Small machine shops, and the cell builders who equip them, need a floor-standing six-axis industrial robot arm to load and unload lathes and machining centres. It picks parts from a table, reaches through the loading window and works in coolant and swarf for three shifts, at 5 to 40 °C. Shops buy one or two at a time and have no robot specialist. Their own fitters must be able to change a motor, a belt or the wiring on site with hand tools. This is a mid-priced product: cost matters, but a stopped machine costs more.

The motors are driven from a separate cabinet that already exists. The maker is a robot builder with its own machining, assembly and testing. It buys castings, forgings, mouldings, sheet metal, extrusions, gears, coatings, electronics and standard drive parts from outside.

| Item | Target or limit |
|---|---|
| Volume | 800 a year |
| Payload | 7 kg, centred up to 120 mm in front of the tool face and 80 mm to its side |
| Reach to the wrist centre | 912 mm |
| Mass | 42 kg at most |
| Last 400 mm of the arm, straight, without plugs | at most 165 mm wide and high |
| Travel | body ±150°, tool ±300° |
| Speed | three main joints 240°/s, three wrist joints 450°/s, or more |
| Repeatability | ±0.05 mm |
| Protection | IP67 |
| Floor mounting | four M10 on a 160 mm square |
| Tool face | ISO 9409-1-31.5-4-M5, with an 18 mm clear way for the gripper's lines |
| Services to the forearm | two 6 mm air lines at 6 bar, eight 24 V signal wires |
| Motor supply | 200 V |
| Safety | ISO 10218-1; no joint may drop when power fails |

**Design reasoning**

**Splitting 912 mm**

I number the joints J1 (swivel) to J6 (tool). J2 sits 50 mm in front of J1, the lower arm is 420 mm long, and the wrist centre lies 440 mm ahead of J3 and 45 mm above it. Stretched out, that gives 50 + 420 + √(440² + 45²) = 912 mm. The tool face is 73 mm beyond the wrist centre. The payload's centre is then 193 mm ahead of J5 and 80 mm aside, a lever of 209 mm, so the wrist must hold 7 × 9.81 × 0.209 = 14.4 N m.

Repeatability decides the reducers. A planetary gearbox with 3 arcmin of play at J2 would let the wrist centre move 0.00087 × 862 = 0.75 mm. I take strain wave units with built-in crossed roller bearings on all six joints.

**Keeping the motors out of the way**

A motor in line with J2 would stick out 135 mm beyond its reducer, to about 210 mm from the arm's middle plane. Laid across the shoulder and joined by a toothed belt, it stays under covers that end at about 110 mm. Belts also leave the centres of J1 and J4 free for cables and let me trim each ratio by a few teeth. J1 to J5 all work this way.

J6 is harder. Its 92 mm motor does not fit in the 73 mm between J5 and the tool face, so it sits in the forearm and drives a pinion on the J5 axis. One bevel stage giving 30:1 would need a 300 mm wheel even with ten teeth of module 1, and the wrist's nose is 88 mm across. I use a 1:1 mitre pair followed by a flat, hollow 30:1 reducer. Bending J5 then turns the tool by a thirtieth of the bend, which the controller must take out.

For the loads I estimate 18.3 kg of arm beyond J2, centred 0.45 m out, and 10 kg beyond J3, centred 0.24 m out.

| Joint | Motor | Total ratio | Must hold, N m | Rated, N m | Motor speed at full joint speed |
|---|---|---|---|---|---|
| J1 | 600 W | 107 | no gravity load | 150 | 5,330 rpm at 300°/s |
| J2 | 600 W | 123 | 73.6 + 80.8 = 154.4 | 164 | 5,740 rpm at 280°/s |
| J3 | 400 W | 93 | 45 + 24 = 69 | 82 | 5,600 rpm at 360°/s |
| J4 | 150 W | 60 | 15 | 20 | 5,500 rpm at 550°/s |
| J5 | 150 W | 60 | 15 | 17 | 5,500 rpm at 550°/s |
| J6 | 150 W | 36 | 5.5 | 11 | 6,000 rpm at 1,000°/s |

J2 is the tight one: 1.91 N m × 123 × 0.7 = 164 N m, from a reducer rated at 178. J1 only has to accelerate. About 16 kg m² stretched out, at 350 N m peak, reaches full speed in a quarter of a second. The J4 reducer also carries the forearm as a cantilever. I get about 51 N m of tilting moment at rest against the 124 N m that its bearing allows. Hard braking adds to this, with up to 160 N m at J3, and must be worked out.

**Forks, castings and covers**

At J2 and J3 the moving link turns between two cheeks 110 mm apart. A one-sided arm would be simpler to cast, but it would hang the load beside the reducer. The fork puts the reducer in the left cheek and a ball bearing on a hollow stub in the right one. The stub goes in after the reducer, which alone locates the joint. A slanted trough in the lower arm lets the forearm fold down 70°.

Six links are hollow boxes with inside bosses: base, shoulder, lower arm, elbow, forearm and wrist. I sand cast them in A356-T6 with cores, generally 5 mm walls and 1.5° of draft, then mill the seats. Die casting cannot draw steel cores out of these closed shapes, and milling from solid would turn most of the metal into chips. The castings' ball bearing seats are 0.05% tight. Aluminium outgrows the steel ring by about 10 millionths per kelvin, so at nominal size the grip lasts to 50 K above room temperature. The tolerances, still to be set, take from that.

The turntable between J1 and the shoulder passes the whole overturning moment from one bolt ring to the other. It is turned from 7075, 12 to 17 mm thick between the two. The mitre gears are case-hardened 16MnCr5. The tool flange is C45, because its threads see every gripper change. Five of the six motor plates are laser-cut steel with slots for belt tension. J4's plate is aluminium, since that motor sits enclosed in the elbow and its heat must leave through plate and block.

Seven PC-ABS covers, 2.5 mm thick, close the belt and cable spaces. Their foam gaskets are squeezed from 1.5 to 1 mm. Steel sleeves set that gap and carry the screw load, so the plastic does not creep. Coolant can crack PC-ABS, so the grade must be proved in it or replaced. Lip seals close the joints. Four of them run on bare 7075, which is too soft and must be hard anodised or sleeved.

**Getting the cables through four turning joints**

The bundle is 18.4 mm thick at the base and passes J1 in a tube of 23 mm bore. Robot cable bears 360° of twist per metre. J2 travels 107.5° either way from its middle, so it needs at least 0.30 m of free length, and the joint is only 164 mm across its seams. A straight run cannot work. I coil the bundle once round J2 like a clock spring, with about 635 mm between its ties: 107.5 / 0.635 = 169°/m. J4 is the tightest, with 190° over about 0.55 m, or some 345°/m. Both lengths must be confirmed on the first harness.

The gripper's lines pass through a 20 mm tube in the wrist. Air and signals end on top of the forearm. A battery behind the base panel keeps the encoders' turn counts, and it comes out on its own lid.

**Assembly and service**

The order runs from the floor up: J1 reducer, turntable, shoulder, J1 motor, lower arm, elbow, J4 drive, forearm, wrist. Each motor is fitted to its plate on the bench with its belt looped on. The harness is threaded line by line with bare contacts, and its ties are closed at mid-travel. The joints are then pinned at zero to set the encoders, and the covers go on.

The motors of J2, J3, J5 and J6 come out from under side covers. Their brakes go with them, and a belt taken off frees its joint too, so each arm must come with a prop that first holds the links up, at any angle. Its strength has to be worked out. The J1 motor and the harness tie in the base are reached through the underside, so the arm must come off the floor for them. The J4 drive comes out forwards, with the forearm off. The belts of J1 and J4 also run round the harness, which must be drawn out before they can be changed. This comes of the slim shape and stays open: these are long jobs for a shop fitter, and the buyer must be asked about them. Unbolted, the 38 kg arm can tip onto the fitter, so it needs lifting points and a stand that leaves its underside open. The pose that brings its centre of mass below those points, and the stand's footprint, have to be worked out. A hoist goes beyond hand tools, and I must ask the buyer whether that will do.

**Check against the brief**

| Target | Verdict |
|---|---|
| 800 a year | processes chosen for it; cost not yet worked out |
| 7 kg at the stated offset | not shown: J2 needs 154 of 164 N m on estimated masses, which must be weighed; heating over a full shift to be tested, reducer life over three shifts and J4's tilting moment in hard braking to be worked out |
| Reach 912 mm | met |
| Mass 42 kg | 38 kg on paper, to be weighed with the missing buffer and lifting points |
| Last 400 mm within 165 mm | met, 146 wide and 113 high |
| Body ±150°, tool ±300° | met, ±170° and ±360° |
| 240 and 450°/s | met, slowest 280 and 550°/s |
| ±0.05 mm | to be tested |
| IP67; 5 to 40 °C | to be tested, once the four soft seal tracks are hard anodised or sleeved and the covers' plastic is proved in coolant |
| Floor and tool faces, 18 mm way | met, 20 mm clear |
| Air and signals | met, two 6 mm tubes and 12-pole sockets |
| 200 V | met |
| ISO 10218-1 | missed until J2's forward stop is buffered; brakes on all six joints, their torque to be confirmed (J2 needs 154.4 / 123 = 1.26 N m), assessment to be done |
| Service on site | missed with hand tools alone: the J1 drive and the wiring need a hoist, and like the J4 drive are long jobs; the other motors need the prop |

These are the weak spots I carry forward:

- The mitre pair has 0.15 mm of backlash. At the tool that is 0.15 / 20 / 30 = 0.00025 rad, or 0.02 mm at 80 mm off the axis. Its straight teeth reach 10.5 m/s at J6's top speed and will be heard. Handbooks stop such teeth at about 5 m/s, so they must become spiral or J6 slower: 450°/s gives 4.7 m/s.
- The coil at J2 bends at 32 mm radius and the loops at J1, J3 and J4 at 22 mm, which is tight for a 6 mm air tube. For the 5 mm cables that is 6.4 and 4.4 diameters, where moving cable usually wants 7.5 or more. The bends must widen, or the cable be rated for them, and then they need a life test.
- J2's forward stop is metal on metal, and an overrun there damages two castings. Both carry the arm, so a buffer must go there that stops it loaded at 280°/s, at the cost of some travel. Stretched out, that is about ½ × 16 × 4.89² = 191 J, and whether the lug there, 16 mm wide, can carry a buffer big enough is still to be checked. J4 to J6 have no hard stops, so the assessment must cover the controller's limits.
- With the forearm rolled about 45°, an overrun at full fold brings a cover onto the lower arm before the J3 buffers meet. The trough must be deepened there, or the buffers meet sooner.
- The reducer housings are made to order, because stock flanges are wider than the cheeks. That ties me to one supplier's lead time.
- The heavy bosses may hide voids, so the first castings get X-rayed.

Not yet in the model that follows:

- J2's forward buffer, the prop, the lifting points and the stand, which all hold up its release.
- Hard seal tracks, wider harness bends or cable rated for them, spiral mitre teeth or a slower J6, and a deeper trough or earlier J3 buffers. These hold it up too.
- The base and the elbow, should the buyer refuse the hoist or the long jobs. The answer holds up those castings.

design.py (build123d, millimetres) builds the pieces and their assembly, and ends with product, the parts list, where each made piece names the folder of its shop programs. Its other words: bodies: what moves as one, the first standing still; joins: how the copies of a body hold; joints: a tree, each at 0 in the pose drawn; couples: gears, screws, belts and cables; cables: drawn only; order: each copy with the way it comes from, and how far; show: about six seconds of the product at work; stands: false if it is held, hung or bolted down; mounted: what a wall, door or bench holds; yearly: how many are made in a year; spec: the ratings, loads, sizes and flows of such a product; drives: what moves each axis; tools: tool points with their payload. Part 1 of 4:

FILE: design.py
"""Six-axis industrial arm with a hollow wrist: 7 kg payload, 912 mm reach.

Castings and covers share the robot's datum (J1 axis on the floor); flat pieces lie on z = 0, and the others stand on their own axis.
Belts of J2, J3 and J5 lie on the left (+y); the harness and the J6 belt on the right (-y).
"""
from collections import namedtuple
from functools import cache
from math import acos, asin, atan2, cos, degrees, hypot, pi, radians, sin, sqrt, tan

from build123d import *

# ---------------------------------------------------------------- axes
J2_X, J2_Z = 50, 345
LOWER_ARM, ELBOW_OFFSET, FOREARM, WRIST = 420, 45, 440, 73
J3_Z = J2_Z + LOWER_ARM
J4_Z = J3_Z + ELBOW_OFFSET
J5_X = J2_X + FOREARM
TOOL_X = J5_X + WRIST
J2, J3, J5 = (J2_X, J2_Z), (J2_X, J3_Z), (J5_X, J4_Z)

# ---------------------------------------------------------------- general sizes
WALL, STOCK, DRAFT = 5, 2.5, tan(radians(1.5))  # castings
COVER_WALL, COVER_LUG = 2.5, 3
GASKET, FOAM, FLANGE_SEAL = 1, 1.5, 1.2  # the gap, and the free thickness of foam and of solid rubber in it
LIMITER = {3: 4.5, 4: 6}  # outside of the steel sleeves and rings that set that gap and carry the screws' load
KEYS, KEY_PLAY = {14: (5, 2), 8: (3, 1.2), 25: (3, 1.2), 27: (3, 1.2)}, 0.01  # DIN 6885 keys by shaft: width, and height over it; 3 wide on 8 mm as on servo motors, and on the hollow shafts
FIT = 0.04  # comes off every spigot that slips into a reamed or bored seat
GRIP = 0.0005  # interference of a bearing as a share of its diameter: in aluminium it lasts to 50 K over the room
CORD, GLAND, GLAND_WIDTH, GLAND_AT = 1.5, 1.15, 2, 3.5  # O-rings: cord, its room, and how far along a pilot it lies
SHIM = 0.3  # nominal; chosen from 0.1 to 0.5 at assembly
ZERO_PIN = 3  # the pin that passes through both links of a joint at its zero, to set the encoder
PIN_L, PIN_SHANK, PIN_GRIP, PIN_PLAY = 10, 6, 0.008, 0.02  # locating pins: length, how deep and how tight (m6 in H7) they are pressed in, and what comes off a diamond head
LEAD = 0.5  # lead-in chamfer
EDGE_BREAK = 0.4  # on cut edges that a hand meets, where the piece is too long for the tumbler
PITCH = {3: 0.5, 4: 0.7, 5: 0.8, 6: 1, 8: 1.25, 10: 1, 12: 1, 16: 1.5}  # ISO 261; fine from M10 up
CLEAR = {3: 3.4, 4: 4.5, 5: 5.5, 6: 6.6, 8: 9, 10: 11}  # ISO 273 medium
HEAD = {3: 5.5, 4: 7, 5: 8.5, 6: 10, 8: 13}  # ISO 4762
WAY = {"+X": (1, 0, 0), "-X": (-1, 0, 0), "+Y": (0, 1, 0), "-Y": (0, -1, 0), "+Z": (0, 0, 1), "-Z": (0, 0, -1)}
SIDES = ((1, "+Y"), (-1, "-Y"))

# Outlines are lists of arcs (centre, centre, radius), counter-clockwise and joined by tangents; a negative radius is hollow.
# Sections are (x, half width, bottom, top, corner radius).

# ---------------------------------------------------------------- base
FOOT, FOOT_T, FOOT_R, FOOT_BLEND, FOOT_PITCH = 190, 15, 10, 2, 160
FOOT_SEAT_D, FOOT_SEAT_Z, FOOT_DATUM_X = 22, 12, 95.5
PAD_HALF, PAD_Y, PAD_TOP, PAD_HOLE_X, PAD_HOLE_Z = 43, 97, 22, 25, 12
PAD_PIN_X, PAD_PIN_Z, RELIEF_HALF, RELIEF_Y, RELIEF_DEPTH = 35, 16, 68, 78, 5
BARREL_R, BARREL_TOP_R, BASE_TOP = 94, 99, 196
BOX_X, BOX_HALF, BOX_TOP, NECK_HALF, NECK_TOP = -174, 76, 182, 60, 178
BOX_SECTIONS = [(BOX_X - STOCK, BOX_HALF, -STOCK - 1, BOX_TOP, 6), (-156, BOX_HALF, -STOCK - 1, BOX_TOP, 6), (-152, BOX_HALF, -STOCK - 1, NECK_TOP, 6),
                (-134, 70, -STOCK - 1, NECK_TOP, 6), (-118, NECK_HALF, -STOCK - 1, NECK_TOP, 6), (-96, NECK_HALF, -STOCK - 1, NECK_TOP, 6), (-60, 70, -STOCK - 1, NECK_TOP, 6)]
DECK_UNDER, DECK_TOP = 145, 152  # carries the J1 reducer
HATCH = [(0, 0, 82), (-90, 68, -20), (-140, 38, 10), (-140, -38, 10), (-90, -68, -20)]  # opening in the underside
HATCH_DEPTH, HATCH_LAND, HATCH_RIM = 6, 9, 16
HATCH_SCREWS = [(61, 61), (61, -61), (-50, 71), (-50, -71), (-130, 52), (-130, -52)]
PANEL_T, PANEL_SCREWS = 5, [(y, z) for y in (-71.5, 71.5) for z in (8, 91, 174)]
# The J1 stop is a padded steel post on a foot, whose ends bear in a pocket. A crash at full speed bends it, at about 15 kN, and it is then replaced
STOP_X, STOP_SEAT, STOP_SINK, STOP_PITCH = -124.5, 175, 3, 42
STOP_T, STOP_FOOT, STOP_POST, STOP_PAD = 20, (60, 10), (12, 36), (4, 14)  # its thickness; width and height of each part

# ---------------------------------------------------------------- shoulder
SKIRT_R, SKIRT_UNDER, SKIRT_TOP = 111, 198, 212
SKIRT_CONE, CONE_BLEND = [(108, 215), (66, 255)], 10
LUG_X, LUG_HALF, LUG_ROOT = 124, 8, 16
CHEEK_IN, CHEEK_FLOOR, CHEEK_RIDGE, SEAM = 55, 62, 73, 82
CHEEK = [(*J2, 73), (152, 222, 225), (-61, 215, 12), (54, 213, 12), (150, 222, -84)]
SADDLE = [(52, 239, 23), (-30, 249, 38), (-72, 248, 34), (-98, 213, 9), (74, 213, 9)]
TABLE_D, TABLE_TOP, TABLE_PCD, TABLE_SCREWS, TABLE_UNDER = 165, 204, 142, 8, 187
SHOULDER_COVER = [(*J2, 73), (152, 222, 225), (-65, 221, 8), (57.9, 221, 8), (150, 222, -84)]
SHOULDER_CROWN = [(200, -2, 110, 132), (280, 14, 110, 170), (345, 42, 106, 260), (425, 50, 96, 300)]  # z, crest x, crest y, radius
SHOULDER_CREASE = (165, 215, 145)
SHOULDER_SCREWS = [(80, 407), (117, 337), (73, 270), (60, 219), (-67, 219), (-54, 302), (4, 394)]
SHOULDER_EYES = [(-12, 284), (12, 284)]
SHOULDER_WINDOW = (34, 241, 20)  # for the harness, and for fingers to the J2 motor's plugs
J2_BUFFER_AT, J2_BUFFER = (-74, 0, 280), (25, 15, 8, 10)  # behind the arm: diameter, height, thread and stud

# ---------------------------------------------------------------- lower arm
HUB_R, HUB_HALF = 67, 53
ARM = [(*J2, HUB_R), (296, 453, -201), (395, 625, -300), (*J3, 59), (476, 600, 500), (-417, 450, -400)]
WAIST = [(345, -18.5, 118.5, 24), (380, -19, 111, 24), (402, -19, 104, 24), (425, -19, 100, 24), (458, -19, 97, 28), (538, -24, 97, 41), (622, -26, 97, 52)]  # z, rear, front, half width of the flat
ARM_HEAD = [(60, 800, 70), (30, 800, 70), (16, 576, 42), (41, 592, 58)]
ARM_FLARE = [(50, -26), (58, -13), (69, -4), (SEAM + STOCK, 0)]
THROAT_Z, THROAT_R, THROAT_BLEND = 627, 26, 8
SCOOP_AT, SCOOP_LEAN, SCOOP_BLEND, SCOOP = (95, 0, 548), 34, 4, [(0, 54, 54), (51, 80, 10), (-51, 80, 10)]
J3_FOLD = 70  # how far the forearm folds down
ROLL_ROOM = [(57, 128), (67, 138), (67, 218), (84, 290)]  # radius and x about the J4 axis, clear of the forearm's corners and covers as it rolls
ARM_COVER = [(*J3, 57), (476, 600, 498), (18, 575, 40), (38, 590, 55), (395, 625, -302)]
ARM_CROWN = [(525, 30, 99, 400), (660, 34, 102, 400), (830, 46, 98, 400)]
ARM_CREASE = (560, 570, 509)
ARM_SCREWS = [(48, 818), (103, 768), (88, 592), (30, 539), (-17, 660), (1, 786)]
ARM_EYES, WAIST_EYE = [(-8, 634), (32, 632)], (90, 32, 447)
ARM_WINDOW = [(62, 596, 16), (4, 596, 16), (14, 572, 22), (54, 578, 22)]  # for the harness
ARM_RIB_X, ARM_RIB_Z = 72, (492, 497)  # backs the front wall where it lands on the shoulder's lug

# ---------------------------------------------------------------- elbow
ELBOW_REAR, ELBOW_SEAM, ELBOW_FRONT, ELBOW_TOP, ELBOW_WALL, ELBOW_R = -6, 130, 138, 865, 4.5, 13
ELBOW_SECTIONS = [(ELBOW_REAR - STOCK, 52, 737, ELBOW_TOP, ELBOW_R), (109, 52, 752, ELBOW_TOP, ELBOW_R), (ELBOW_SEAM - 1, 48, 756, 864, 17), (ELBOW_SEAM + STOCK, 48, 756, 864, 17)]
ELBOW_BULKHEAD, ELBOW_MOUTH_R = 11, 43  # the J4 drive goes in through it, built and tensioned on its adapter plate
ADAPTER_SCREWS, ADAPTER_DOWELS = [(y, z) for y in (-38, 38) for z in (-44, 44)], [(27, 45), (-27, -45)]  # from the J4 axis
BELLY, BELLY_LEVELS = [(*J3, 55), (86, 764, 49)], [(34, 1), (43, 3), (48, 7), (50, 13)]
ELBOW_BOSS_R = 51
DOME_SECTIONS = [(ELBOW_REAR - GASKET, 52, 737, ELBOW_TOP, ELBOW_R), (-20, 51, 740, 863, 15), (-33, 49.5, 749, 856, 17), (-45, 45, 763, 843, 18), (-53, 36, 780, 827, 16)]
DOME_SCREWS = [(y, z) for y in (-44.5, 44.5) for z in (745.5, 856.5)]
ELBOW_STOP, J3_BUFFER = (121, 797), (16, 10, 10, 10)  # diameter, height, thread and stud
J3_LANDS = (72, -192)  # the angles at which the buffers meet their lands in the cheeks
ELBOW_PAD_Z, BELLY_EYE = ELBOW_TOP + 2, (102, -48.5, 746)
ELBOW_EYES = [(107, y) for y in (-20, 20)]

# ---------------------------------------------------------------- forearm and wrist
FORE_REAR, FORE_SEAM, FORE_FLOOR, FORK_IN, FORK_BOSS, FORK_THROAT = 139.5, 52, 46, 45.5, 38.5, 403
FORK_R, FORK_BLEND = 14, 2
FORE = [(*J5, 40), (300, 614, 250), (120, 854, 10), (120, 766, 10), (300, 1006, 250)]
FORE_SECTIONS = [(FORE_REAR - STOCK, 48, 755.5, 864.5, 17), (240, 48, 755.5, 864.5, 17), (243, FORE_SEAM + STOCK, 755.5, 864.5, 19), (283, FORE_SEAM + STOCK, 755, 865, 4), (540, FORE_SEAM + STOCK, 755, 865, 4)]
FORE_ROOM = [(152, 43, 761, 859, 12), (245, 43, 761, 859, 12), (290, 40, 762, 858, 10), (FORK_THROAT - WALL, 40, 769, 851, 10)]
FORE_WINDOW = [(390, 828, 4), (282, 828, 4), (282, 792, 4), (390, 792, 4)]  # its rear end opens on the J5 motor's plugs
FORE_NOTCH = [(386, 800, 4), (354, 800, 4), (354, 776, 4), (386, 776, 4)]  # on the left, to the J6 motor's plugs
FORE_COVER = [(*J5, 38.5), (300, 762, 100), (258, 837, 15), (258, 783, 15), (300, 858, 100)]
FORE_FACE, FORE_BULGE, FORE_CREASE, FORE_RAMP = 69, 73, (285, 625, 222), ((243, 57), (313, 73))
FORE_FALL = ((383, FORE_BULGE), (460, 70.5))
FORE_EDGE = [(58, 0.6), (63, 2.6), (67.5, 6)]
FORE_SCREWS = [(247, J4_Z), (525, J4_Z)] + [(x, J4_Z + s * h) for x, h in ((256, 37), (345, 44), (416, 39), (492, 35)) for s in (1, -1)]
FORE_PAD = [(40.5, 3), (44, 8)]  # y and radius: keeps a rear cover screw's hole blind toward the harness's room
FORE_EYES, FORE_PLUG, FORE_SPOKES = [(402, 836), (422, 833)], (445, 815, 14), (0, 60, 120)
AIR_PORTS, AIR_PORT_Z, AIR_SEAT = [(268 + 18 * k, -12) for k in range(4)], 861, 16
AIR_THREAD, AIR_HEAD, AIR_COLLET, AIR_TUBE, AIR_TUBE_IN = 12, 15, (10.4, 22), 6, 15  # the collet body's diameter passes the thread; how far it reaches, and how deep the tube goes in
PORT_X, PORT_Z, PORT_SIZE, PORT_T, PORT_PITCH = 356, 856, 48, 4, 38
CAP_Z, CAP_D, CAP_FLANGE, CAP_T, CAP_PCD, CAP_GLAND = 816, 57, 74, 3, 67, -3
WRIST_R, WRIST_HALF, NOSE_D, NOSE_X, NOSE_FACE, NOSE_RING = 36, 37, 88, 531.5, 540, 9
WRIST_PAD_X, WRIST_PAD_Z = 502, J4_Z + 35
WRIST_WEB, TRUNNION_D, TRUNNION_PILOT, TRUNNION_FLANGE, TRUNNION_T, TRUNNION_SEAT = 17, 45, 44, 56.5, 3, 32
GREASE_PORTS = [(J5_X + x, 0, J4_Z - 34.5) for x in (-12, 12)]  # fill and drain of the mitre gears' room
TOOL_DISC, TOOL_SPIGOT, TOOL_BORE, TOOL_PCD = 62, 40, 20, 31.5  # ISO 9409-1-31.5-4-M5

# ---------------------------------------------------------------- drives
# Strain wave units with their own crossed roller bearing and seals. Origin: the output face, looking along +z.
# The gear sets are the usual sizes; the housings are made to order, since stock flanges are wider than the cheeks.
# A bolt ring has no holes beyond its reach along x and y. The lip seal runs on the neck; cup is the flexspline's radius.
Ring = namedtuple("Ring", "pcd count m reach", defaults=(1000,))
Reducer = namedtuple("Reducer", "name ratio flange thick bolts body neck cup nose back tail out out_bolts dowel shaft bore in_bolts grams")
SIZE_32 = Reducer("hollow unit 32, 80 to 1, 153 N m, slim flange", 80, 126, 8, Ring(117, 12, 4), 105, 105, 38, 38, 3, 6, 92, Ring(68, 8, 6), 5, 44, 28, Ring(37.5, 4, 3), (2000, 750, 300))
SLOW_32 = SIZE_32._replace(name="hollow unit 32, 100 to 1, 178 N m, slim flange", ratio=100, tail=3)
SIZE_25 = Reducer("unit 25, 80 to 1, 82 N m, slim flange", 80, 96, 7, Ring(88, 12, 3), 80, 80, 29, 36, 3, 4, 68, Ring(50, 8, 5), 4, 35, 17, Ring(28, 4, 3), (980, 360, 170))
SIZE_17 = Reducer("hollow unit 17, 50 to 1, 21 N m, tilting moment 124 N m", 50, 84, 7, Ring(74, 12, 3), 65, 65, 23, 18, 20, 11, 54, Ring(34, 8, 4), 3, 25, 21, None, (620, 190, 70))
SOLID_17 = Reducer("cup unit 17, high torque, 50 to 1, 21 N m, lobed flange", 50, 72, 3.5, Ring(66, 16, 3, 28), 60, 55, 21.6, 21, 7.5, 8.5, 52, Ring(19, 6, 5), 3, 8, 0, None, (280, 190, 90))
FLAT_20 = Reducer("flat hollow unit 20, 30 to 1, 15 N m", 30, 84, 4, Ring(78, 8, 3), 66, 66, 24, 4, 16, 12, 58, Ring(50, 8, 3), 3, 27, 23, None, (380, 170, 60))
# J5's size 17 set has a pitch circle of 43.2, and its circular spline of 60 is the body; the crossed rollers run round the cup.
J5_NECK, J5_RACE, J5_BOSS, J5_LID = 10, 19, (27.2, 11), (55, 3.5)  # depth of the neck and of the rollers' ring; diameter and height of the cup's boss and of the rear cover
J5_LOBES, J5_LOBE_R, J5_DOWEL_R = Ring(56, 16, 3, 24), 7.7, 11  # the flats between the flange's lobes clear the cover's screws
TOOL_RING = 38  # outside of the O-ring under the tool flange
RUNNING = 1.5  # between a reducer's nose and the machined relief in the link that turns round it

# AC servo motors with brake and encoder. Origin: the flange's face, shaft along +z, plugs toward +x.
Motor = namedtuple("Motor", "name square length flange pilot bolts shaft reach grams")
MOTOR_80 = Motor("600 W, 1.91 N m, 80 square", 80, 104, 8, 70, Ring(90, 4, 5), 14, 28, (1450, 450, 400, 100))
MOTOR_60_LONG = Motor("600 W, 1.91 N m, 60 square", 60, 135, 6, 50, Ring(70, 4, 4), 14, 28, (1200, 400, 330, 70))
MOTOR_60 = Motor("400 W, 1.27 N m, 60 square", 60, 111, 6, 50, Ring(70, 4, 4), 14, 28, (820, 280, 330, 70))
MOTOR_40 = Motor("150 W, 0.48 N m, 40 square", 40, 92, 5, 30, Ring(46, 4, 3), 8, 19, (340, 100, 150, 40))
STATOR_SHARE, BRAKE_SHARE, PLUG_Y = 0.6, 0.84, 6

# Belt profiles HTD 5M and 3M, and the flanged motor pulley of each. A groove has a root radius, flaring flanks and tip radii, whose centres lie mouth apart.
Profile = namedtuple("Profile", "name pitch width line back root tip mouth depth face teeth rim rim_t hub hub_l bore m gap")
HTD_5 = Profile("HTD 5M", 5, 9, 0.57, 1.7, 1.6, 0.48, 4.2, 2.2, 11, 24, 42, 1, 26, 7, 14, 4, 9)
HTD_3 = Profile("HTD 3M", 3, 6, 0.38, 1.2, 0.92, 0.3, 2.5, 1.3, 8, 30, 31, 0.5, 18, 6, 8, 3, 4)
HTD_5_LARGE = HTD_5._replace(teeth=26, rim=45)
PULLEY_HUB, PULLEY_SPIGOT, SHAFT_FLAT = 3, 4, 0.5

# Motor plates: outline, slots, direction of the slots, thickness, screw.
Plate = namedtuple("Plate", "motor outline slots slant thick m")
NARROWEST_SLOT = 3.6
J4_LEAN, J4_CENTRES = 133, 36
# The J4 motor's heat leaves through its aluminium plate and a solid horseshoe round the belt, both bedded in heat paste: about 1 K/W to the elbow.
BLOCK_T, BLOCK_GAP, BLOCK_R, BLOCK_SCREW_R, BLOCK_SINK = 15, 40, 32, 27, 5
BLOCK_FEET, BLOCK_EARS = (J4_LEAN - 95, J4_LEAN + 95), (J4_LEAN - 65, J4_LEAN + 65, J4_LEAN + 180)  # angles of its own screws and of the plate's
J4_OFF = (J4_CENTRES * cos(radians(J4_LEAN)), J4_CENTRES * sin(radians(J4_LEAN)))
J4_EARS = [(BLOCK_SCREW_R * cos(radians(a)) - J4_OFF[0], BLOCK_SCREW_R * sin(radians(a)) - J4_OFF[1]) for a in BLOCK_EARS]
BASE_PLATE = Plate(MOTOR_80, [(39, 47, 9), (-32, 32, 9), (-48, 14, 9), (-48, -14, 9), (-32, -32, 9), (39, -47, 9)], [(39, 47), (39, -47), (-48, 14), (-48, -14)], 0, 6, 5)
ARM_PLATE = Plate(MOTOR_60, [(42, 24, 8), (-3, 43, 8), (-24, 24, 7), (-24, -24, 7), (24, -24, 7), (42, -14, 8)], [(42, 24), (-3, 43), (42, -14)], 65, 4, 4)
ROLL_PLATE = Plate(MOTOR_40, [(15.5, 15.5, 4.5), (-15.5, 15.5, 4.5), (-15.5, -15.5, 4.5), (-J4_OFF[0], -J4_OFF[1], BLOCK_R + 0.5)], J4_EARS, J4_LEAN, 5, 3)
WRIST_PLATE = Plate(MOTOR_40, [(15, 28, 6), (-15, 28, 6), (-15, -28, 6), (15, -28, 6)], [(x, y) for x in (-13, 13) for y in (-28, 28)], 0, 3, 3)

# Each axis: reducer and the place and way of its output; motor, its place and way; the driven pulley's teeth.
Drive = namedtuple("Drive", "on moves reducer out way motor at motor_way plugs plate profile teeth")
DRIVES = {
    "J1": Drive("base", "shoulder", SIZE_32, (0, 0, SKIRT_UNDER), "+Z", MOTOR_80, (-77, 0, 112), "+Z", "-X", BASE_PLATE, HTD_5, 32),
    "J2": Drive("shoulder", "lower arm", SLOW_32, (J2_X, CHEEK_FLOOR - SLOW_32.nose, J2_Z), "-Y", MOTOR_60_LONG, (-30, CHEEK_FLOOR, 249), "+Y", "+X", ARM_PLATE, HTD_5_LARGE, 32),
    "J3": Drive("lower arm", "elbow", SIZE_25, (J2_X, CHEEK_FLOOR - SIZE_25.nose, J3_Z), "-Y", MOTOR_60, (21, CHEEK_FLOOR, 580), "+Y", "-Z", ARM_PLATE, HTD_5, 28),
    "J4": Drive("elbow", "forearm", SIZE_17, (ELBOW_FRONT + SIZE_17.thick + SIZE_17.nose, 0, J4_Z), "+X", MOTOR_40,
                (ELBOW_FRONT - SIZE_17.back - BLOCK_T - ROLL_PLATE.thick, J4_OFF[0], J4_Z + J4_OFF[1]), "+X", "+Y", ROLL_PLATE, HTD_3, 36),
    "J5": Drive("forearm", "wrist", SOLID_17, (J5_X, 24, J4_Z), "-Y", MOTOR_40, (322, FORE_FLOOR, J4_Z), "+Y", "-X", WRIST_PLATE, HTD_3, 36),
    "J6": Drive("wrist", "flange", FLAT_20, (NOSE_FACE + FLAT_20.thick + FLAT_20.nose, 0, J4_Z), "+X", MOTOR_40, (370, -FORE_FLOOR, J4_Z), "-Y", "-Z", WRIST_PLATE, HTD_3, 36),
}
J1_TUBE, J4_TUBE, J6_TUBE = (26, 23, 76), (20, 17, 71), (22, 20, 102)  # outside, bore, length
TUBE_GRIP, TUBE_BARB, LINER_GRIP = 0.04, 0.3, 0.02  # a side
# Bore, outside, width.
J2_BEARING, J3_BEARING, J5_BEARING, PINION_BEARING, LINER_BUSH = (80, 100, 10), (60, 78, 10), (TRUNNION_D, 58, 7), (10, 19, 5), (J6_TUBE[0], 25, 5)
J2_STUB, J3_STUB, STUB_FLANGE, STUB_STEP, TRUNNION_BOLTS = Ring(98, 6, 4), Ring(77, 6, 3), 6, 5, Ring(51, 6, 3)
SEALS = {"J1": (TABLE_D, 185, 8), "J2": (SLOW_32.neck, 120, 7), "J3": (SIZE_25.neck, 90, 5), "J4": (SIZE_17.neck, 80, 8), "J5": (SOLID_17.neck, 63, 5), "J6": (J6_TUBE[0], 30, 4),
         "J2 right": (J2_BEARING[0] + STUB_STEP, 105, 8), "J3 right": (J3_BEARING[0] + STUB_STEP, 80, 8), "J5 right": (TRUNNION_D, 57, 5), "Pinion": (*PINION_BEARING[:2], 4)}
J4_SEAL_X, J5_SEAL_Y, J6_SEAL_DEPTH, BEARING_Y, HUB_RING_Y = 150, 33, 8.5, -43, -30  # the bearings of J2 and J3 lie behind their seals
FLOAT = 1  # between their inner rings and the stubs' shoulders
MITRE_MODULE, MITRE_TEETH, MITRE_FACE, MITRE_BACKLASH = 2, 20, 6, 0.15  # the pair's backlash: half comes off each gear
PINION_SEATS, TRUNNION_ENDS = (25, 45), (24, 55.5)  # from the wrist centre
FORE_WEB, FORE_WEB_D, FORE_WEB_BORE = 170, 42, 24  # the face under the J4 output screws is back-faced through the bore
ZERO_HOLES = {"J2": (58.5, 200), "J3": (47.5, -60), "J5": (32, 180)}  # radius and angle, under the right covers
J1_ZERO, J4_ZERO_X, J6_ZERO_R = (0, -95.5), 142.5, 37  # J1's lies under the right shoulder cover, through the skirt into the barrel's rim

# ---------------------------------------------------------------- connector panel (y, z)
# The two sockets differ in shell, insert and key, so neither plug fits the other. The power socket has the flange of MIL-DTL-5015, shell 36.
Socket = namedtuple("Socket", "name at shell rear barrel flange pitch m key pins")  # pins: radius and count of each ring
POWER = Socket("30 poles and earth, 500 V 13 A", (34.5, 52), 36, 48, 57, 63.5, 49.2, 4, 270, [(19, 18), (10, 12), (0, 1)])  # phases outside, brakes inside
SIGNAL = Socket("26 poles, screened, 60 V 3 A", (-40, 146), 28, 28, 30, 38, 30, 3, 90, [(9, 16), (5, 10)])
USER_SOCKET, AIR_INLETS = (53, 114), [(13, 114), (30, 114)]
# The earth bar has a screw for each conductor: the socket's, the six motors', and the base's.
BAR_AT, BAR_SIZE, BAR_T, BAR_PITCH, BAR_STUD_L = (34, 96), (58, 16), 5, 44, 12
BAR_WAYS = [(y, z) for z in (-4, 4) for y in (-12, -4, 4, 12)]
LUG_T, LUG_REACH, LUG_HEIGHT = 0.8, 5, 8
BATTERY_AT, BATTERY_PITCH, BATTERY_LID, BATTERY_LID_PITCH, BATTERY_WINDOW = (25, 148), 56, (84, 42), (75, 33), (66, 22)
BOARD_AT, BOARD_SIZE, BOARD_PITCH, BOARD_T, BOARD_STANDOFF = (-27, 72), (62, 96), (54, 88), 1.6, 10
BOARD_PLUGS = [(-19, -30 + 12 * k) for k in range(6)]
BOARD_TRUNK, BOARD_BATTERY = (22, 10), (6, 40)
STUD_THREAD, BATTERY_T = 6.5, 18

# ---------------------------------------------------------------- harness
# The bundle is coiled once round J2 like a clock spring: under the right shoulder cover, slantwise through the stub, and up the front of the arm's hub.
# The coil closes as the arm leans back and opens as it leans forward, so that the lines bend instead of twisting
# From tie to tie it slides in a loose, braided polyester sleeve, with a PFPE grease that the covers bear. The sleeve is not drawn
SHOULDER_LANE_Y, ARM_LANE_Y, HUB_LANE_Y = -86, -84.5, -6
COIL_FRONT, COIL_TOP, COIL_BOTTOM, COIL_BEND = J2_X + 42, J2_Z + 47, J2_Z - 20, 32
J2_COIL = [(39, SHOULDER_LANE_Y, 293), (COIL_FRONT, SHOULDER_LANE_Y, 332), (COIL_FRONT, SHOULDER_LANE_Y, COIL_TOP), (18, SHOULDER_LANE_Y, COIL_TOP),
           (26, -70, COIL_BOTTOM), (70, HUB_LANE_Y, COIL_BOTTOM)]
# The bundle's corners. It crosses J1, J3 and J4 along their axes; a slack loop in base, elbow and forearm opens and closes as they turn.
RUNS = {"base": [(-4, 47.5, 66), (62, 47.5, 66), (62, -50, 48), (0, -50, 36), (0, 0, 30), (0, 0, 78)],
        "shoulder": [(0, 0, 219), (28, -22, 241), (28, SHOULDER_LANE_Y, 241), *J2_COIL[:-1]],
        "lower arm": [J2_COIL[-1], (66, HUB_LANE_Y, 440), (56, -30, 520), (64, -42, 565), (62, ARM_LANE_Y, 610), (J2_X, ARM_LANE_Y, J3_Z)],
        "elbow": [(J2_X, -12, J3_Z), (99, -11, 775), (102, 4, 728), (38, 0, 729), (-8, 0, 772), (-8, 0, J4_Z)],
        "forearm": [(194, 0, J4_Z), (216, -27, 771), (223, 33, 771), (232, 33, 848), (240, -33, 848), (245, -33, 771), (277, 9, 771), (277, 9, J4_Z)]}
TRUNK = [(link, corner) for link, run in RUNS.items() for corner in run]
FIRST = {link: TRUNK.index((link, run[0])) for link, run in RUNS.items()}
TRUNK_BEND, LANE_Y, BUNDLE_TURN = 22, 47.5, 240  # the turn about its own axis brings each lead to the side where it leaves
BUNDLE_AXES = [Vector(WAY[way]).rotate(Axis.X, BUNDLE_TURN) for way in ("+Y", "+Z")]
# The bundle thins as lines leave it: from which corner on it has which diameter. Between the ties its lines lie loose and greased.
BUNDLES = [(0, 18.4), (FIRST["lower arm"] + 5, 15.4), (FIRST["forearm"], 13.8)]
# Each line's diameter, and its place in each of those bundles.
LINES = {"air 1": (6, (-3.2, -5.3), (-1.1, -4.6), (-1.7, -3.5)), "air 2": (6, (-1.1, 6.1), (0.4, 4.7), (-1.2, 3.7)), "user": (4, (3.9, 6), (5, 2.7), (3.7, 3.2)),
         "J6 power": (4, (-7, 1.3), (-5.3, -2), (-4.9, 0.3)), "J6 signal": (3.5, (4.1, 0.9), (5.9, -1), (5.1, -0.3)),
         "J5 power": (4, (0.7, -2.1), (3.9, -4.1), (3.3, -3.6)), "J5 signal": (3.5, (0.7, 1.7), (2.2, 0.3), (1.6, -0.1)),
         "J4 power": (4, (-3.1, -0.2), (-2.1, 0.3)), "J4 signal": (3.5, (-5.7, 4.8), (-4.8, 3.3)), "J3 power": (5, (6, -2.9)), "J3 signal": (3.5, (6.6, 3.4)),
         "J2 power": (5, (2.2, -6.3)), "J2 signal": (3.5, (-7, -2.5)), "J1 power": (5,), "J1 signal": (3.5,)}
# Every link holds the bundle fast by a tie, which keeps the twist off the plugs. The ties are closed with the joints at mid-travel,
# and are so far apart that the lines, robot cable for 360 degrees a metre, stay under that at both ends of each range.
# Ties by link: the corner of its run, how far beyond it, the way that the seat looks, the screw's side, and the bundle's diameter.
Tie = namedtuple("Tie", "corner run look hand bundle")
TIES = {"base": Tie(0, 12, "-Z", -1, BUNDLES[0][1]), "shoulder": Tie(2, 35, "-Y", 1, BUNDLES[0][1]), "lower arm": Tie(4, 20, "-Y", 1, BUNDLES[0][1]),
        "elbow": Tie(4, 13, "-X", 1, BUNDLES[1][1]), "forearm": Tie(6, 24, "-Y", -1, BUNDLES[2][1])}
TIE_T, TIE_REACH = 1.5, 19
# The leads of J2 and J3 turn back beyond their tie, so that the coil does not pull on their plugs.
# By lead: the height at which it leaves the bundle, and its corners
TURN_BACK = {"J2 power": (280, [(40, -97, 303), (-6, -95, 303), (12, -92, 243)]), "J2 signal": (293, [(3, -85, 293), (8, -83, 255)]),
             "J3 power": (656, [(15, -70, 656), (15, -76, 579), (15, -50, 553), (15, -50, 529)]), "J3 signal": (648, [(27, -80, 648), (27, -76, 579), (27, -50, 553), (27, -50, 529)])}


# ================================================================ drawing aids
def frame(at, way, x=None):
    """A plane at a point that looks along a way."""
    return Plane(at, x_dir=WAY[x or ("+Y" if way[1] == "X" else "+X")], z_dir=WAY[way])


def beside(centre, y):
    return (centre[0], y, centre[1])


def polar(r, angle, x=0, y=0):
    return (x + r * cos(radians(angle)), y + r * sin(radians(angle)))


def bolt_circle(plane, ring, z=0):
    """The holes of a bolt ring, half a step off the plane's x."""
    spots = [polar(ring.pcd / 2, (k + 0.5) * 360 / ring.count) for k in range(ring.count)]
    return [plane.from_local_coords((x, y, z)) for x, y in spots if max(abs(x), abs(y)) < ring.reach]


def arcs(shape, inset=0):
    """An outline's arcs as (x, y, radius, start angle, sweep)."""
    normals = [degrees(atan2(b[1] - a[1], b[0] - a[0]) - acos((a[2] - b[2]) / hypot(b[0] - a[0], b[1] - a[1]))) for a, b in zip(shape, shape[1:] + shape[:1])]
    return [(x, y, r - inset, normals[k - 1], (normals[k] - normals[k - 1]) % 360 - 360 * (r < 0)) for k, (x, y, r) in enumerate(shape)]


def outline(shape, inset=0):
    bows = [[polar(r, start + sweep * t, x, y) for t in (0, 0.5, 1)] for x, y, r, start, sweep in arcs(shape, inset)]
    return Face(Wire([edge for a, b in zip(bows, bows[1:] + bows[:1]) for edge in (Edge.make_three_point_arc(*a), Edge.make_line(a[2], b[0]))]))


def rounded(width, height, r, x=0, y=0):
    return [(x + a * (width / 2 - r), y + b * (height / 2 - r), r) for a, b in ((1, 1), (-1, 1), (-1, -1), (1, -1))]


def on_rim(shape, inset, spots):
    """The nearest points on a line that runs inside an outline."""
    rim = outline(shape, inset).outer_wire()
    return [(round(p.X, 1), round(p.Y, 1)) for p in (rim.closest_points(Vertex(*spot, 0))[0] for spot in spots)]


def slab(shape, levels):
    """A side outline lofted across the robot through (y, inset)."""
    return Solid.make_loft([frame((0, y, 0), "-Y") * outline(shape, inset).outer_wire() for y, inset in sorted(levels)], ruled=True)


def both(levels, middle=0):
    return [(s * y, inset) for y, inset in levels for s in (1, -1)] + [(0, middle)]


def drum(centre, *levels):
    """A round body across the robot through (y, radius)."""
    x, z = centre[:2]
    corners = [(x, levels[0][0], z), *[(x, y, z - r) for y, r in levels], (x, levels[-1][0], z)]
    return Solid.revolve(Face(Wire.make_polygon(corners)), 360, Axis((x, 0, z), (0, 1, 0)))


def spun(profile, plane=Plane.XY):
    """A profile of (radius, height) revolved about a plane's normal."""
    return plane * Solid.revolve(Face(Wire.make_polygon([(r, 0, z) for r, z in profile])), 360, Axis.Z)


def rod(d, start, end, plane=Plane.XY):
    return Solid.make_cylinder(d / 2, abs(end - start), plane.offset(min(start, end)))


def block(x, y, z):
    return Solid.make_box(*(abs(b - a) for a, b in (x, y, z)), Plane((min(x), min(y), min(z))))


def cross_section(x, half, bottom, top, r, inset=0):
    """A rounded box section whose top and bottom fall away from the parting line."""
    half, bottom, top = half - inset, bottom + inset, top - inset
    fall = half * DRAFT
    with BuildSketch(Plane.YZ.offset(x)) as face:
        Polygon((0, bottom), (half, bottom + fall), (half, top - fall), (0, top), (-half, top - fall), (-half, bottom + fall), align=None)
        fillet([v for v in face.vertices() if abs(v.X) > 1], max(r - inset, 3))
    return face.sketch.face()


def duct(sections, inset=0, ruled=True):
    return Solid.make_loft([cross_section(*row, inset).outer_wire() for row in sections], ruled)


# ---------------------------------------------------------------- machined features
# kind, the way that its mouth looks, the mouths' centres, diameter (or thread, or outline), depth, lead-in.
Cut = namedtuple("Cut", "kind way points size depth lead", defaults=(0, 0, 0))


def faced(way, level):
    return Cut("face", way, [Vector(*(level * abs(v) for v in WAY[way]))])


def bored(way, at, d, depth, lead=0):
    return Cut("bore", way, [Vector(at)], d, depth, lead)


def holes(kind, way, points, size, depth):
    """kind: "drill", "ream", "tap", or "sink" for a flat counterbore."""
    return Cut(kind, way, [Vector(p) for p in points], size, depth)


def pocket(way, at, shape, depth):
    return Cut("pocket", way, [Vector(at)], shape, depth)


def gland(d, z):
    """An O-ring's groove in a turned pilot of diameter d."""
    return Cut("gland", "+Z", [Vector(0, 0, z + GLAND_WIDTH / 2)], d - 2 * GLAND, GLAND_WIDTH)


def tight(d):
    """The seat for a bearing's outer ring."""
    return round(d * (1 - GRIP), 2)


def machine(cuts):
    """Takes the features off the part that is being built."""
    for cut in cuts:
        tools = []
        for point in cut.points:
            plane = frame(point, cut.way)
            if cut.kind == "face":
                tools.append(rod(3000, 0, 50, plane))
            elif cut.kind == "pocket":
                tools.append(Solid.extrude(plane * outline(cut.size), plane.z_dir * -cut.depth))
            elif cut.kind == "gland":
                r = cut.size / 2
                tools.append(spun([(r, 0), (r + GLAND + 0.1, 0), (r + GLAND + 0.1, -cut.depth), (r, -cut.depth)], plane))
            elif cut.kind == "tap":
                r, core, end = cut.size / 2, (cut.size - PITCH[cut.size]) / 2, cut.depth + 2 * PITCH[cut.size]
                tools.append(spun([(0, 0), (r, 0), (r, -cut.depth), (core, -cut.depth), (core, -end), (0, -end)], plane))
            else:
                r = cut.size / 2
                mouth = [(r + cut.lead, 0), (r, -cut.lead)] if cut.lead else [(r, 0)]
                tools.append(spun([(0, 0), *mouth, (r, -cut.depth), (0, -cut.depth)], plane))
        add(tools, mode=Mode.SUBTRACT)


def flipped(shape):
    """An outline as it is seen from the other side."""
    return [(x, -y, r) for x, y, r in reversed(shape)]


def grown(shape, by):
    return [(x, y, r + by) for x, y, r in shape]


def output_plane(axis):
    return frame(DRIVES[axis].out, DRIVES[axis].way)


def plate_plane(axis):
    """The underside of a motor plate; plates on the left are turned over."""
    drive = DRIVES[axis]
    return frame(drive.at, "-Y").offset(-drive.plate.thick) if drive.motor_way == "+Y" else frame(drive.at, drive.motor_way)


def plate_screws(axis, z):
    """The slots' centres, z along the motor's shaft from its flange."""
    drive = DRIVES[axis]
    plane = plate_plane(axis)
    return [plane.from_local_coords(slot) - plane.origin + Vector(drive.at) + Vector(WAY[drive.motor_way]) * z for slot in drive.plate.slots]


def plate_seat(axis, height, thread):
    """The milled pad and the threads under a motor plate in a cheek."""
    drive = DRIVES[axis]
    shape = grown(drive.plate.outline, 1.5)
    top = Vector(drive.at) + Vector(WAY[drive.motor_way]) * height
    return [pocket(drive.motor_way, top, flipped(shape) if drive.motor_way == "+Y" else shape, height), holes("tap", drive.motor_way, plate_screws(axis, 0), drive.plate.m, thread)]


def opposite(way):
    return ("-" if way[0] == "+" else "+") + way[1]


def dowel_point(axis):
    return output_plane(axis).from_local_coords((0, DRIVES[axis].reducer.out_bolts.pcd / 2) if axis != "J5" else (-J5_DOWEL_R, 0))


def zero_point(axis, y):
    return beside(polar(*ZERO_HOLES[axis], *DRIVES[axis].out[::2]), y)


def output_core(axis, reach):
    """The core under an output's pilot and relief, as (radius, distance from the output face)."""
    pilot, relief = DRIVES[axis].reducer.out / 2 - STOCK, DRIVES[axis].reducer.neck / 2 + RUNNING - STOCK
    return [(pilot, STOCK), (pilot, 2 + STOCK), (relief, 2 + STOCK), (relief, reach)]


def output_seat(axis, web, reach):
    """The relief round a reducer's nose, as far as the seal's seat; pilot, bolt ring and dowel hole in the web that its output carries."""
    unit, plane, way = DRIVES[axis].reducer, output_plane(axis), opposite(DRIVES[axis].way)
    return [bored(way, plane.offset(-reach).origin, unit.neck + 2 * RUNNING, reach - 2), bored(way, plane.offset(-2).origin, unit.out, 2, LEAD),
            holes("drill", way, bolt_circle(plane, unit.out_bolts), CLEAR[unit.out_bolts.m], web + 1), holes("ream", way, [dowel_point(axis)], unit.dowel, web + 1)]


def fork_cuts(axis, centre, bearing, stub, screws, m):
    """Reducer seat and motor pad on the left, stub seat on the right, cover threads on both."""
    unit, depth = DRIVES[axis].reducer, SEAM - CHEEK_FLOOR
    left, right, wall = frame(beside(centre, CHEEK_FLOOR), "+Y"), frame(beside(centre, -CHEEK_FLOOR), "-Y"), CHEEK_FLOOR - CHEEK_IN
    return [bored("+Y", beside(centre, SEAM), unit.flange + 1, depth), bored("+Y", left.origin, unit.body, wall + 1, LEAD),
            holes("tap", "+Y", bolt_circle(left, unit.bolts), unit.bolts.m, wall + 2), *plate_seat(axis, depth, wall + 2),
            bored("-Y", beside(centre, -SEAM), stub.pcd + 12, depth), bored("-Y", right.origin, bearing[0] + STUB_STEP, wall + 1, LEAD),
            holes("tap", "-Y", bolt_circle(right, stub), stub.m, wall + 2),
            holes("sink", "-Y", [zero_point(axis, -SEAM)], 8, depth), holes("ream", "-Y", [zero_point(axis, -CHEEK_FLOOR)], ZERO_PIN, wall + 2),
            *[holes("tap", way, [beside(p, s * SEAM) for p in screws], m, 2 * m + 2) for s, way in SIDES]]


def hub_cuts(axis, centre, bearing, web):
    """Seal and output seat on the left; seal, bearing, zeroing hole and the face under the output screws on the right."""
    unit, seal, right, out = DRIVES[axis].reducer, SEALS[axis], SEALS[f"{axis} right"], DRIVES[axis].out[1]
    return [bored("+Y", beside(centre, HUB_HALF), seal[1], seal[2], LEAD), *output_seat(axis, web + STOCK, HUB_HALF - seal[2] - out),
            bored("-Y", beside(centre, -HUB_HALF), *right[1:], LEAD), bored("-Y", beside(centre, right[2] - HUB_HALF), tight(bearing[1]), HUB_HALF - right[2] + BEARING_Y + bearing[2], LEAD),
            holes("ream", "-Y", [zero_point(axis, -HUB_HALF)], ZERO_PIN, 5), bored("-Y", beside(centre, out - web - STOCK - 1), unit.out_bolts.pcd + 13, STOCK + 1)]


# ================================================================ castings
J2_WEB, J3_WEB = 8, 7
SHOULDER_RIM, ARM_RIM = on_rim(SHOULDER_COVER, 5, SHOULDER_SCREWS), on_rim(ARM_COVER, 4, ARM_SCREWS)
FORE_RIM, HATCH_HOLES = on_rim(FORE_COVER, 3.8, FORE_SCREWS), on_rim(HATCH, -4.5, HATCH_SCREWS)
TABLE_RING = Ring(TABLE_PCD, TABLE_SCREWS, 5)
J1_PAD_Z = DRIVES["J1"].at[2] + BASE_PLATE.thick
PLAN = Plane.XY
BAR_X = plate_screws("J1", 0)[2].X
EARTH_STUD = (BAR_X, 37, J1_PAD_Z)  # on the bare, milled underside of the motor's cross bar
STOP_SCREWS = [(STOP_X, s * STOP_PITCH / 2) for s in (1, -1)]
FOOT_HOLES = [(x * FOOT_PITCH / 2, y * FOOT_PITCH / 2) for x in (1, -1) for y in (1, -1)]


def tie_plane(link):
    """The seat of a harness tie, with x toward the bundle."""
    corner, run, look, hand, bundle = TIES[link]
    start, up = Vector(RUNS[link][corner]), Vector(WAY[look])
    way = (Vector(RUNS[link][corner + 1]) - start).normalized()
    side = way.cross(up) * hand
    return Plane(start + way * run - side * TIE_REACH - up * (bundle / 2 + TIE_T), x_dir=side, z_dir=up)


def tie_boss(link):
    seat = tie_plane(link).origin
    return drum((seat.X, seat.Z), (-CHEEK_FLOOR, 5.5), (seat.Y - 2, 5))


def tie_thread(link):
    return holes("tap", TIES[link].look, [tie_plane(link).origin], 4, 8)


def tie_cuts(link):
    return [holes("sink", TIES[link].look, [tie_plane(link).offset(3).origin], 14, 3), tie_thread(link)]


@cache
def base_skin():
    half, rise = FOOT / 2, FOOT / 2 * DRAFT
    with BuildPart() as skin:
        with BuildSketch(PLAN.offset(-STOCK)) as foot:
            Polygon((half + rise / 2, 0), (half - rise / 2, half), (rise / 2 - half, half), (-half - rise / 2, 0), (rise / 2 - half, -half), (half - rise / 2, -half), align=None)
            fillet([v for v in foot.vertices() if abs(v.Y) > 1], FOOT_R)
        extrude(amount=2 * FOOT_T)
        add(duct([(x, FOOT, -FOOT_T, FOOT_T + rise / 2, 3) for x in (-FOOT, FOOT)]), mode=Mode.INTERSECT)
        split(bisect_by=Plane.XZ)
        fillet([edge for edge in skin.edges() if (edge @ 0.5).Z > FOOT_T - 3 and abs((edge @ 0.5).Y) > 1], FOOT_BLEND)
        mirror(about=Plane.XZ)
        pad = [(PAD_HALF - 4, PAD_TOP - 4, 6), (4 - PAD_HALF, PAD_TOP - 4, 6), (4 - PAD_HALF, 4, 6), (PAD_HALF - 4, 4, 6)]
        add(slab(pad, both([(PAD_Y + STOCK, 2.6)])))
        add(slab(rounded(10, FOOT_T + 1, 1.5, FOOT_DATUM_X + STOCK - 5, FOOT_T / 2 - 1), both([(26, 0.7)])))
        add(spun([(0, 5), (half - 1.5, 5), (half, FOOT_T + 2), (BARREL_R, PAD_TOP + 3), (BARREL_TOP_R, BASE_TOP + STOCK), (0, BASE_TOP + STOCK)], frame((0, 0, 0), "+Z", "-X")))
        add(duct(BOX_SECTIONS))
    return skin.part

@cache
def base_room():
    inner, bore, top = BARREL_R - WALL, SIZE_32.body / 2 - STOCK, SEALS["J1"][1] / 2 - STOCK - 1
    with BuildPart() as room:
        add(duct([(BOX_X + 10, *BOX_SECTIONS[0][1:]), *BOX_SECTIONS[1:]], WALL))
        add(block((-200, 0), (-99, 99), (-9, HATCH_RIM)), mode=Mode.SUBTRACT)
        add(rod(2 * BARREL_TOP_R, DECK_UNDER, BASE_TOP), mode=Mode.SUBTRACT)
        add(spun([(0, HATCH_RIM), (inner - 3, HATCH_RIM), (inner, HATCH_RIM + 6), (inner + 3.5, DECK_UNDER - 4), (inner - 1, DECK_UNDER), (bore, DECK_UNDER), (bore, DECK_TOP + 2),
                  (inner, DECK_TOP + 2), (inner + 4, DECK_TOP + 6), (inner + 4.5, BASE_TOP - 18), (top, BASE_TOP - 12), (top, BASE_TOP + 9), (0, BASE_TOP + 9)]))
        extrude(PLAN.offset(-9) * outline(HATCH), HATCH_RIM + 12, dir=(0, 0, 1))
        add(duct([(x, BOX_HALF - 12, HATCH_RIM + 1, BOX_TOP - 13, 8) for x in (BOX_X - 9, BOX_X + 14)]))
        add([rod(13, J1_PAD_Z - 2, DECK_UNDER + 1, Plane((p.X, p.Y, 0))) for p in plate_screws("J1", 0)[:2]], mode=Mode.SUBTRACT)
        add(block((BAR_X - 6, BAR_X + 6), (-BOX_HALF, BOX_HALF), (J1_PAD_Z - 2, J1_PAD_Z + 9)), mode=Mode.SUBTRACT)
        add(slab([(STOP_X + 14, NECK_TOP - 3, 4), (STOP_X - 14, NECK_TOP - 3, 4), (STOP_X, STOP_SEAT - 7, 9)], [(-BOX_HALF, 0), (BOX_HALF, 0)]), mode=Mode.SUBTRACT)  # beam under the stop
        tie = tie_plane("base").origin
        add(block((tie.X - 5, tie.X + 5), (tie.Y - 6, BARREL_TOP_R), (tie.Z, tie.Z + 13)), mode=Mode.SUBTRACT)
    return room.part


EARTH_THREAD = holes("tap", "-Z", [EARTH_STUD], 4, 9)
BASE_CUTS = [
    faced("-Z", 0), pocket("-Z", (0, 0, 0), grown(HATCH, HATCH_LAND + 0.5), HATCH_DEPTH), holes("tap", "-Z", [(*p, HATCH_DEPTH) for p in HATCH_HOLES], 4, 6.5),
    holes("sink", "-Z", plate_screws("J1", BASE_PLATE.thick - 3)[:2], 20, 3), pocket("-Z", (BAR_X, 0, J1_PAD_Z - 3), [(0, 28, 11), (0, -32, 11)], 3),
    holes("tap", "-Z", plate_screws("J1", BASE_PLATE.thick), 5, 11),
    holes("drill", "-Z", [(*p, 0) for p in FOOT_HOLES], CLEAR[10], FOOT_T + 1), holes("sink", "+Z", [(*p, FOOT_SEAT_Z + 4) for p in FOOT_HOLES], FOOT_SEAT_D, 4),
    faced("+Z", BASE_TOP), bored("+Z", (0, 0, BASE_TOP), *SEALS["J1"][1:], LEAD), bored("+Z", (0, 0, DECK_TOP + 3), SIZE_32.flange + 2, 3),
    bored("+Z", (0, 0, DECK_TOP), SIZE_32.body, DECK_TOP - DECK_UNDER + 0.5, LEAD), holes("tap", "+Z", bolt_circle(PLAN, SIZE_32.bolts, DECK_TOP), 4, 9),
    holes("drill", "+Z", bolt_circle(PLAN, TABLE_RING, DECK_TOP + 3), 11, 11), holes("ream", "+Z", [(*J1_ZERO, BASE_TOP)], ZERO_PIN, 7), tie_thread("base"),
    pocket("+Z", (STOP_X, 0, STOP_SEAT + STOP_SINK + 2), rounded(STOP_T + 7.5, STOP_FOOT[0] + 0.6, 3.5), STOP_SINK + 2), holes("tap", "+Z", [(*p, STOP_SEAT) for p in STOP_SCREWS], 8, 18), EARTH_THREAD,
    faced("-X", BOX_X), holes("tap", "-X", [(BOX_X, *p) for p in PANEL_SCREWS], 4, 7.5), pocket("+X", (FOOT_DATUM_X + 3, 0, FOOT_T / 2), rounded(80, FOOT_T + 10, 1), 3),
    *[cut for s, way in SIDES for cut in (pocket(way, (0, s * (PAD_Y + 4), PAD_HOLE_Z), [(PAD_HALF, 0, 17), (-PAD_HALF, 0, 17)], 4),
                                          holes("tap", way, [(x, s * PAD_Y, PAD_HOLE_Z) for x in (PAD_HOLE_X, -PAD_HOLE_X)], 6, 9),
                                          holes("tap", way, [(x, s * PAD_Y, PAD_PIN_Z) for x in (PAD_PIN_X, -PAD_PIN_X)], 4, 6),
                                          pocket("-Z", (0, s * RELIEF_Y, 0), rounded(2 * RELIEF_HALF, 58, 11), RELIEF_DEPTH))],
]


def finished(skin, room, cuts):
    """A casting: its skin, less its cored room, less what is machined."""
    with BuildPart() as casting:
        add(skin)
        add(room, mode=Mode.SUBTRACT)
        machine(cuts)
    return casting.part


def make_base():
    return finished(base_skin(), base_room(), BASE_CUTS)


def cheek_pocket(shape, rim, boss, s):
    """The cored hollow behind a cover, with a boss at each cover screw."""
    with BuildPart() as hollow:
        add(slab(shape, [(s * (CHEEK_FLOOR + 1.5), WALL + 2.5), (s * (CHEEK_FLOOR + 8), WALL), (s * (SEAM + 9), WALL)]))
        add([drum(p, (s * CHEEK_FLOOR, boss + 0.5), (s * (SEAM + 10), boss)) for p in rim], mode=Mode.SUBTRACT)
    return hollow.part


def motor_window(axis, start):
    (x, _, z), half = DRIVES[axis].at, DRIVES[axis].motor.square / 2 - 4.5
    return slab([(x + a * half, z + b * half, 6.3) for a, b in ((1, 1), (-1, 1), (-1, -1), (1, -1))], [(start, 0), (CHEEK_FLOOR + 4, 0)])


@cache
def shoulder_skin():
    about_j1 = frame((0, 0, 0), "+Z", "-X")
    with BuildPart() as skin:
        add(slab(SADDLE, both([(CHEEK_RIDGE - 1, 2)])))
        add(spun([(0, 200), (SKIRT_R - 2, 200), (SKIRT_R - 3, 250), (SKIRT_R - 10, 295), (0, 295)]), mode=Mode.INTERSECT)
        add(spun([(0, SKIRT_TOP - 2), (SKIRT_CONE[0][0] + 1, SKIRT_TOP - 2), *SKIRT_CONE, (0, SKIRT_CONE[1][1])], about_j1) & block((30, 120), (1 - SEAM, SEAM - 1), (200, 260)))
        cone = [face for face in skin.faces().filter_by(GeomType.CONE) if face.center().X > 0 and face.normal_at().Z > 0.5]
        fillet([edge for face in cone for edge in face.edges() if 1 < abs((edge @ 0.5).Y) < CHEEK_IN and (edge @ 0.5).Z > SKIRT_CONE[0][1] + 1], CONE_BLEND)
        for s in (1, -1):
            add(slab(CHEEK, [(s * CHEEK_IN, 5), (s * CHEEK_RIDGE, -0.3), (s * (SEAM + STOCK), 0)]))
            add(slab(SADDLE, [(s * (CHEEK_IN - 8), 2), (s * (CHEEK_IN + 1), -7)]) & slab(CHEEK, [(s * (CHEEK_IN - 9), 8), (s * (CHEEK_IN + 2), 5.5)]))
        add(spun([(0, SKIRT_UNDER - STOCK), (SKIRT_R - 4.5, SKIRT_UNDER - STOCK), (SKIRT_R, SKIRT_UNDER + 2), (SKIRT_R, SKIRT_TOP - 1.5), (SKIRT_R - 1.5, SKIRT_TOP - 0.5), (70, SKIRT_TOP + 1), (0, SKIRT_TOP + 1)], about_j1))
        lug = [(LUG_X - 5, SKIRT_TOP - 7, 3), (100, SKIRT_TOP + 5, 3), (100, SKIRT_UNDER + 3.5, 3), (LUG_X - 3, SKIRT_UNDER + 3.5, 3)]
        add(slab(lug, both([(LUG_HALF - 1, 0.2), (LUG_HALF, 1.2)])))
        roots = [frame((0, y, 0), "-Y") * outline(rounded(14, 13, 2, SKIRT_R - back, SKIRT_TOP - 6), abs(y) * DRAFT).outer_wire()
                 for y, back in ((-LUG_ROOT, 9.5), (-LUG_HALF + 1.5, 4), (0, 3.5), (LUG_HALF - 1.5, 4), (LUG_ROOT, 9.5))]
        add(Solid.make_loft(roots, ruled=True))
    return skin.part


@cache
def shoulder_room():
    floor, motor = SKIRT_TOP + WALL, DRIVES["J2"].at[::2]
    with BuildPart() as room:
        add(slab(SADDLE, both([(CHEEK_IN, WALL + 1.5)], WALL)))
        add(spun([(0, floor), (SKIRT_R - 8, floor), (SKIRT_R - 9, 250), (SKIRT_R - 16, 295), (0, 295)]), mode=Mode.INTERSECT)
        add(spun([(0, 185), (TABLE_D / 2 - STOCK, 185), (TABLE_D / 2 - STOCK, TABLE_TOP - STOCK), (64, TABLE_TOP - STOCK), (64, floor - 8), (53, floor - 4), (53, floor + 1), (0, floor + 1)]))
        add(spun([(87, 185), (105, 185), (104, SKIRT_TOP - 8), (102, SKIRT_TOP - 5.5), (90, SKIRT_TOP - 5.5), (88, SKIRT_TOP - 8)])
            - block((J1_ZERO[0] - 5, J1_ZERO[0] + 5), (-SKIRT_R, 0), (SKIRT_UNDER - STOCK, SKIRT_TOP)))
        add([cheek_pocket(SHOULDER_COVER, SHOULDER_RIM, 4.5, s) for s in (1, -1)])
        add([motor_window("J2", CHEEK_IN - 0.5), drum(motor, (-SEAM + 4, 31.2), (CHEEK_IN + 2, 31.2)), slab([SHOULDER_WINDOW, (*motor, 27)], [(-CHEEK_FLOOR - 4, 0), (-40, 0)])])
        add([drum((p.X, p.Z), (CHEEK_IN - 4.5, 4.5), (CHEEK_IN + 1, 5.5)) for p in bolt_circle(frame(DRIVES["J2"].at, "+Y"), MOTOR_60_LONG.bolts)])
        add(rod(SIZE_32.body - 2 * STOCK, CHEEK_IN - 4, CHEEK_FLOOR + 4, frame(beside(J2, 0), "+Y")))
        add(rod(J2_BEARING[0], CHEEK_IN - 4, CHEEK_FLOOR + 4, frame(beside(J2, 0), "-Y")))
        add([tie_boss("shoulder"), spun([(0, -12), (8, -12), (19, 1), (0, 1)], Plane(J2_BUFFER_AT))], mode=Mode.SUBTRACT)
    return room.part


SEAM_FIELD = [(125, 425, 11), (-80, 425, 11), (-80, SKIRT_TOP + 11.8, 11), (125, SKIRT_TOP + 11.8, 11)]
SHOULDER_CUTS = [
    faced("-Z", SKIRT_UNDER), bored("-Z", (0, 0, SKIRT_UNDER), TABLE_D, TABLE_TOP - SKIRT_UNDER, LEAD),
    holes("tap", "-Z", bolt_circle(PLAN, TABLE_RING, TABLE_TOP), 5, 9.5), holes("ream", "-Z", [(TABLE_PCD / 2, 0, TABLE_TOP)], 5, 7),
    pocket("+Y", (0, SEAM + 4, 0), flipped(SEAM_FIELD), 4), pocket("-Y", (0, -SEAM - 4, 0), SEAM_FIELD, 4),
    *fork_cuts("J2", J2, J2_BEARING, J2_STUB, SHOULDER_RIM, 4), *tie_cuts("shoulder"),
    holes("sink", "+Z", [Plane(J2_BUFFER_AT).offset(6).origin], J2_BUFFER[0] + 1, 6), holes("tap", "+Z", [J2_BUFFER_AT], J2_BUFFER[2], 14.5),
    holes("ream", "-Z", [(*J1_ZERO, SKIRT_UNDER)], ZERO_PIN, SKIRT_TOP - SKIRT_UNDER + 1.5),
]


def make_shoulder():
    return finished(shoulder_skin(), shoulder_room(), SHOULDER_CUTS)


def waist(inset=0):
    """The lower arm's shank: round corners and crowned flanks."""
    wires = []
    for z, rear, front, half in WAIST:
        rear, front = rear + 20 + 0.7 * inset, front - 20 - 0.7 * inset
        middle, flank = (rear + front) / 2, half + 23 - 150
        shape = [(front, half, 20), (middle, flank, 150), (rear, half, 20), (rear, -half, 20), (middle, -flank, 150), (front, -half, 20)]
        wires.append(PLAN.offset(z) * outline(shape, inset).outer_wire())
    return Solid.make_loft(wires, ruled=True)


def scoop(by=0):
    """The slanted trough that lets the forearm fold down."""
    up = Vector(-sin(radians(SCOOP_LEAN)), 0, cos(radians(SCOOP_LEAN)))
    return Solid.extrude(Plane(Vector(SCOOP_AT) - up * 30, x_dir=(0, -1, 0), z_dir=up) * outline(SCOOP, -by), up * 200)


def scoop_blend():
    """The soft edge between the scoop and the arm's front."""
    lean, r, wires = radians(SCOOP_LEAN), SCOOP[0][2], []
    for depth, wider in ((SCOOP_BLEND + 1, -0.3), (0.35 * SCOOP_BLEND, 0.25 * SCOOP_BLEND), (-1, SCOOP_BLEND)):
        centre = Vector(SCOOP_AT) + Vector(-depth, 0, r / sin(lean) + depth / tan(lean))
        wires.append(Wire([Edge.make_ellipse(r / sin(lean) + wider, r + wider, Plane(centre, x_dir=WAY["+Z"], z_dir=WAY["+X"]))]))
    return Solid.make_loft(wires, ruled=True)


def roll_relief():
    """Eases the cheeks' inner edges and the scoop's lip, so that the forearm rolls freely when it is folded down"""
    room = spun([(0, ROLL_ROOM[0][1]), *ROLL_ROOM, (0, ROLL_ROOM[-1][1])], frame((0, 0, J4_Z), "+X", "+Z"))
    return room.rotate(Axis(beside(J3, 0), WAY["+Y"]), J3_FOLD)


STOP_R, STOP_ANGLE = hypot(ELBOW_STOP[0] - J2_X, ELBOW_STOP[1] - J3_Z), degrees(atan2(ELBOW_STOP[1] - J3_Z, ELBOW_STOP[0] - J2_X))


def stop_notch(angle, s):
    """The way of a J3 buffer into a cheek. It ends in a land that stands square to it over the buffer's whole height."""
    d, height = J3_BUFFER[:2]
    at, back = STOP_ANGLE - angle, 1 if angle > 0 else -1
    shape = [(*polar(v, at + 90, *polar(u, at, *J3)), r) for u, v, r in rounded(d + 5, 2 * d, 3, STOP_R - 1, back * d / 2)]
    return slab(shape, [(s * HUB_HALF, 0), (s * (HUB_HALF + height + 1.5), 0)])
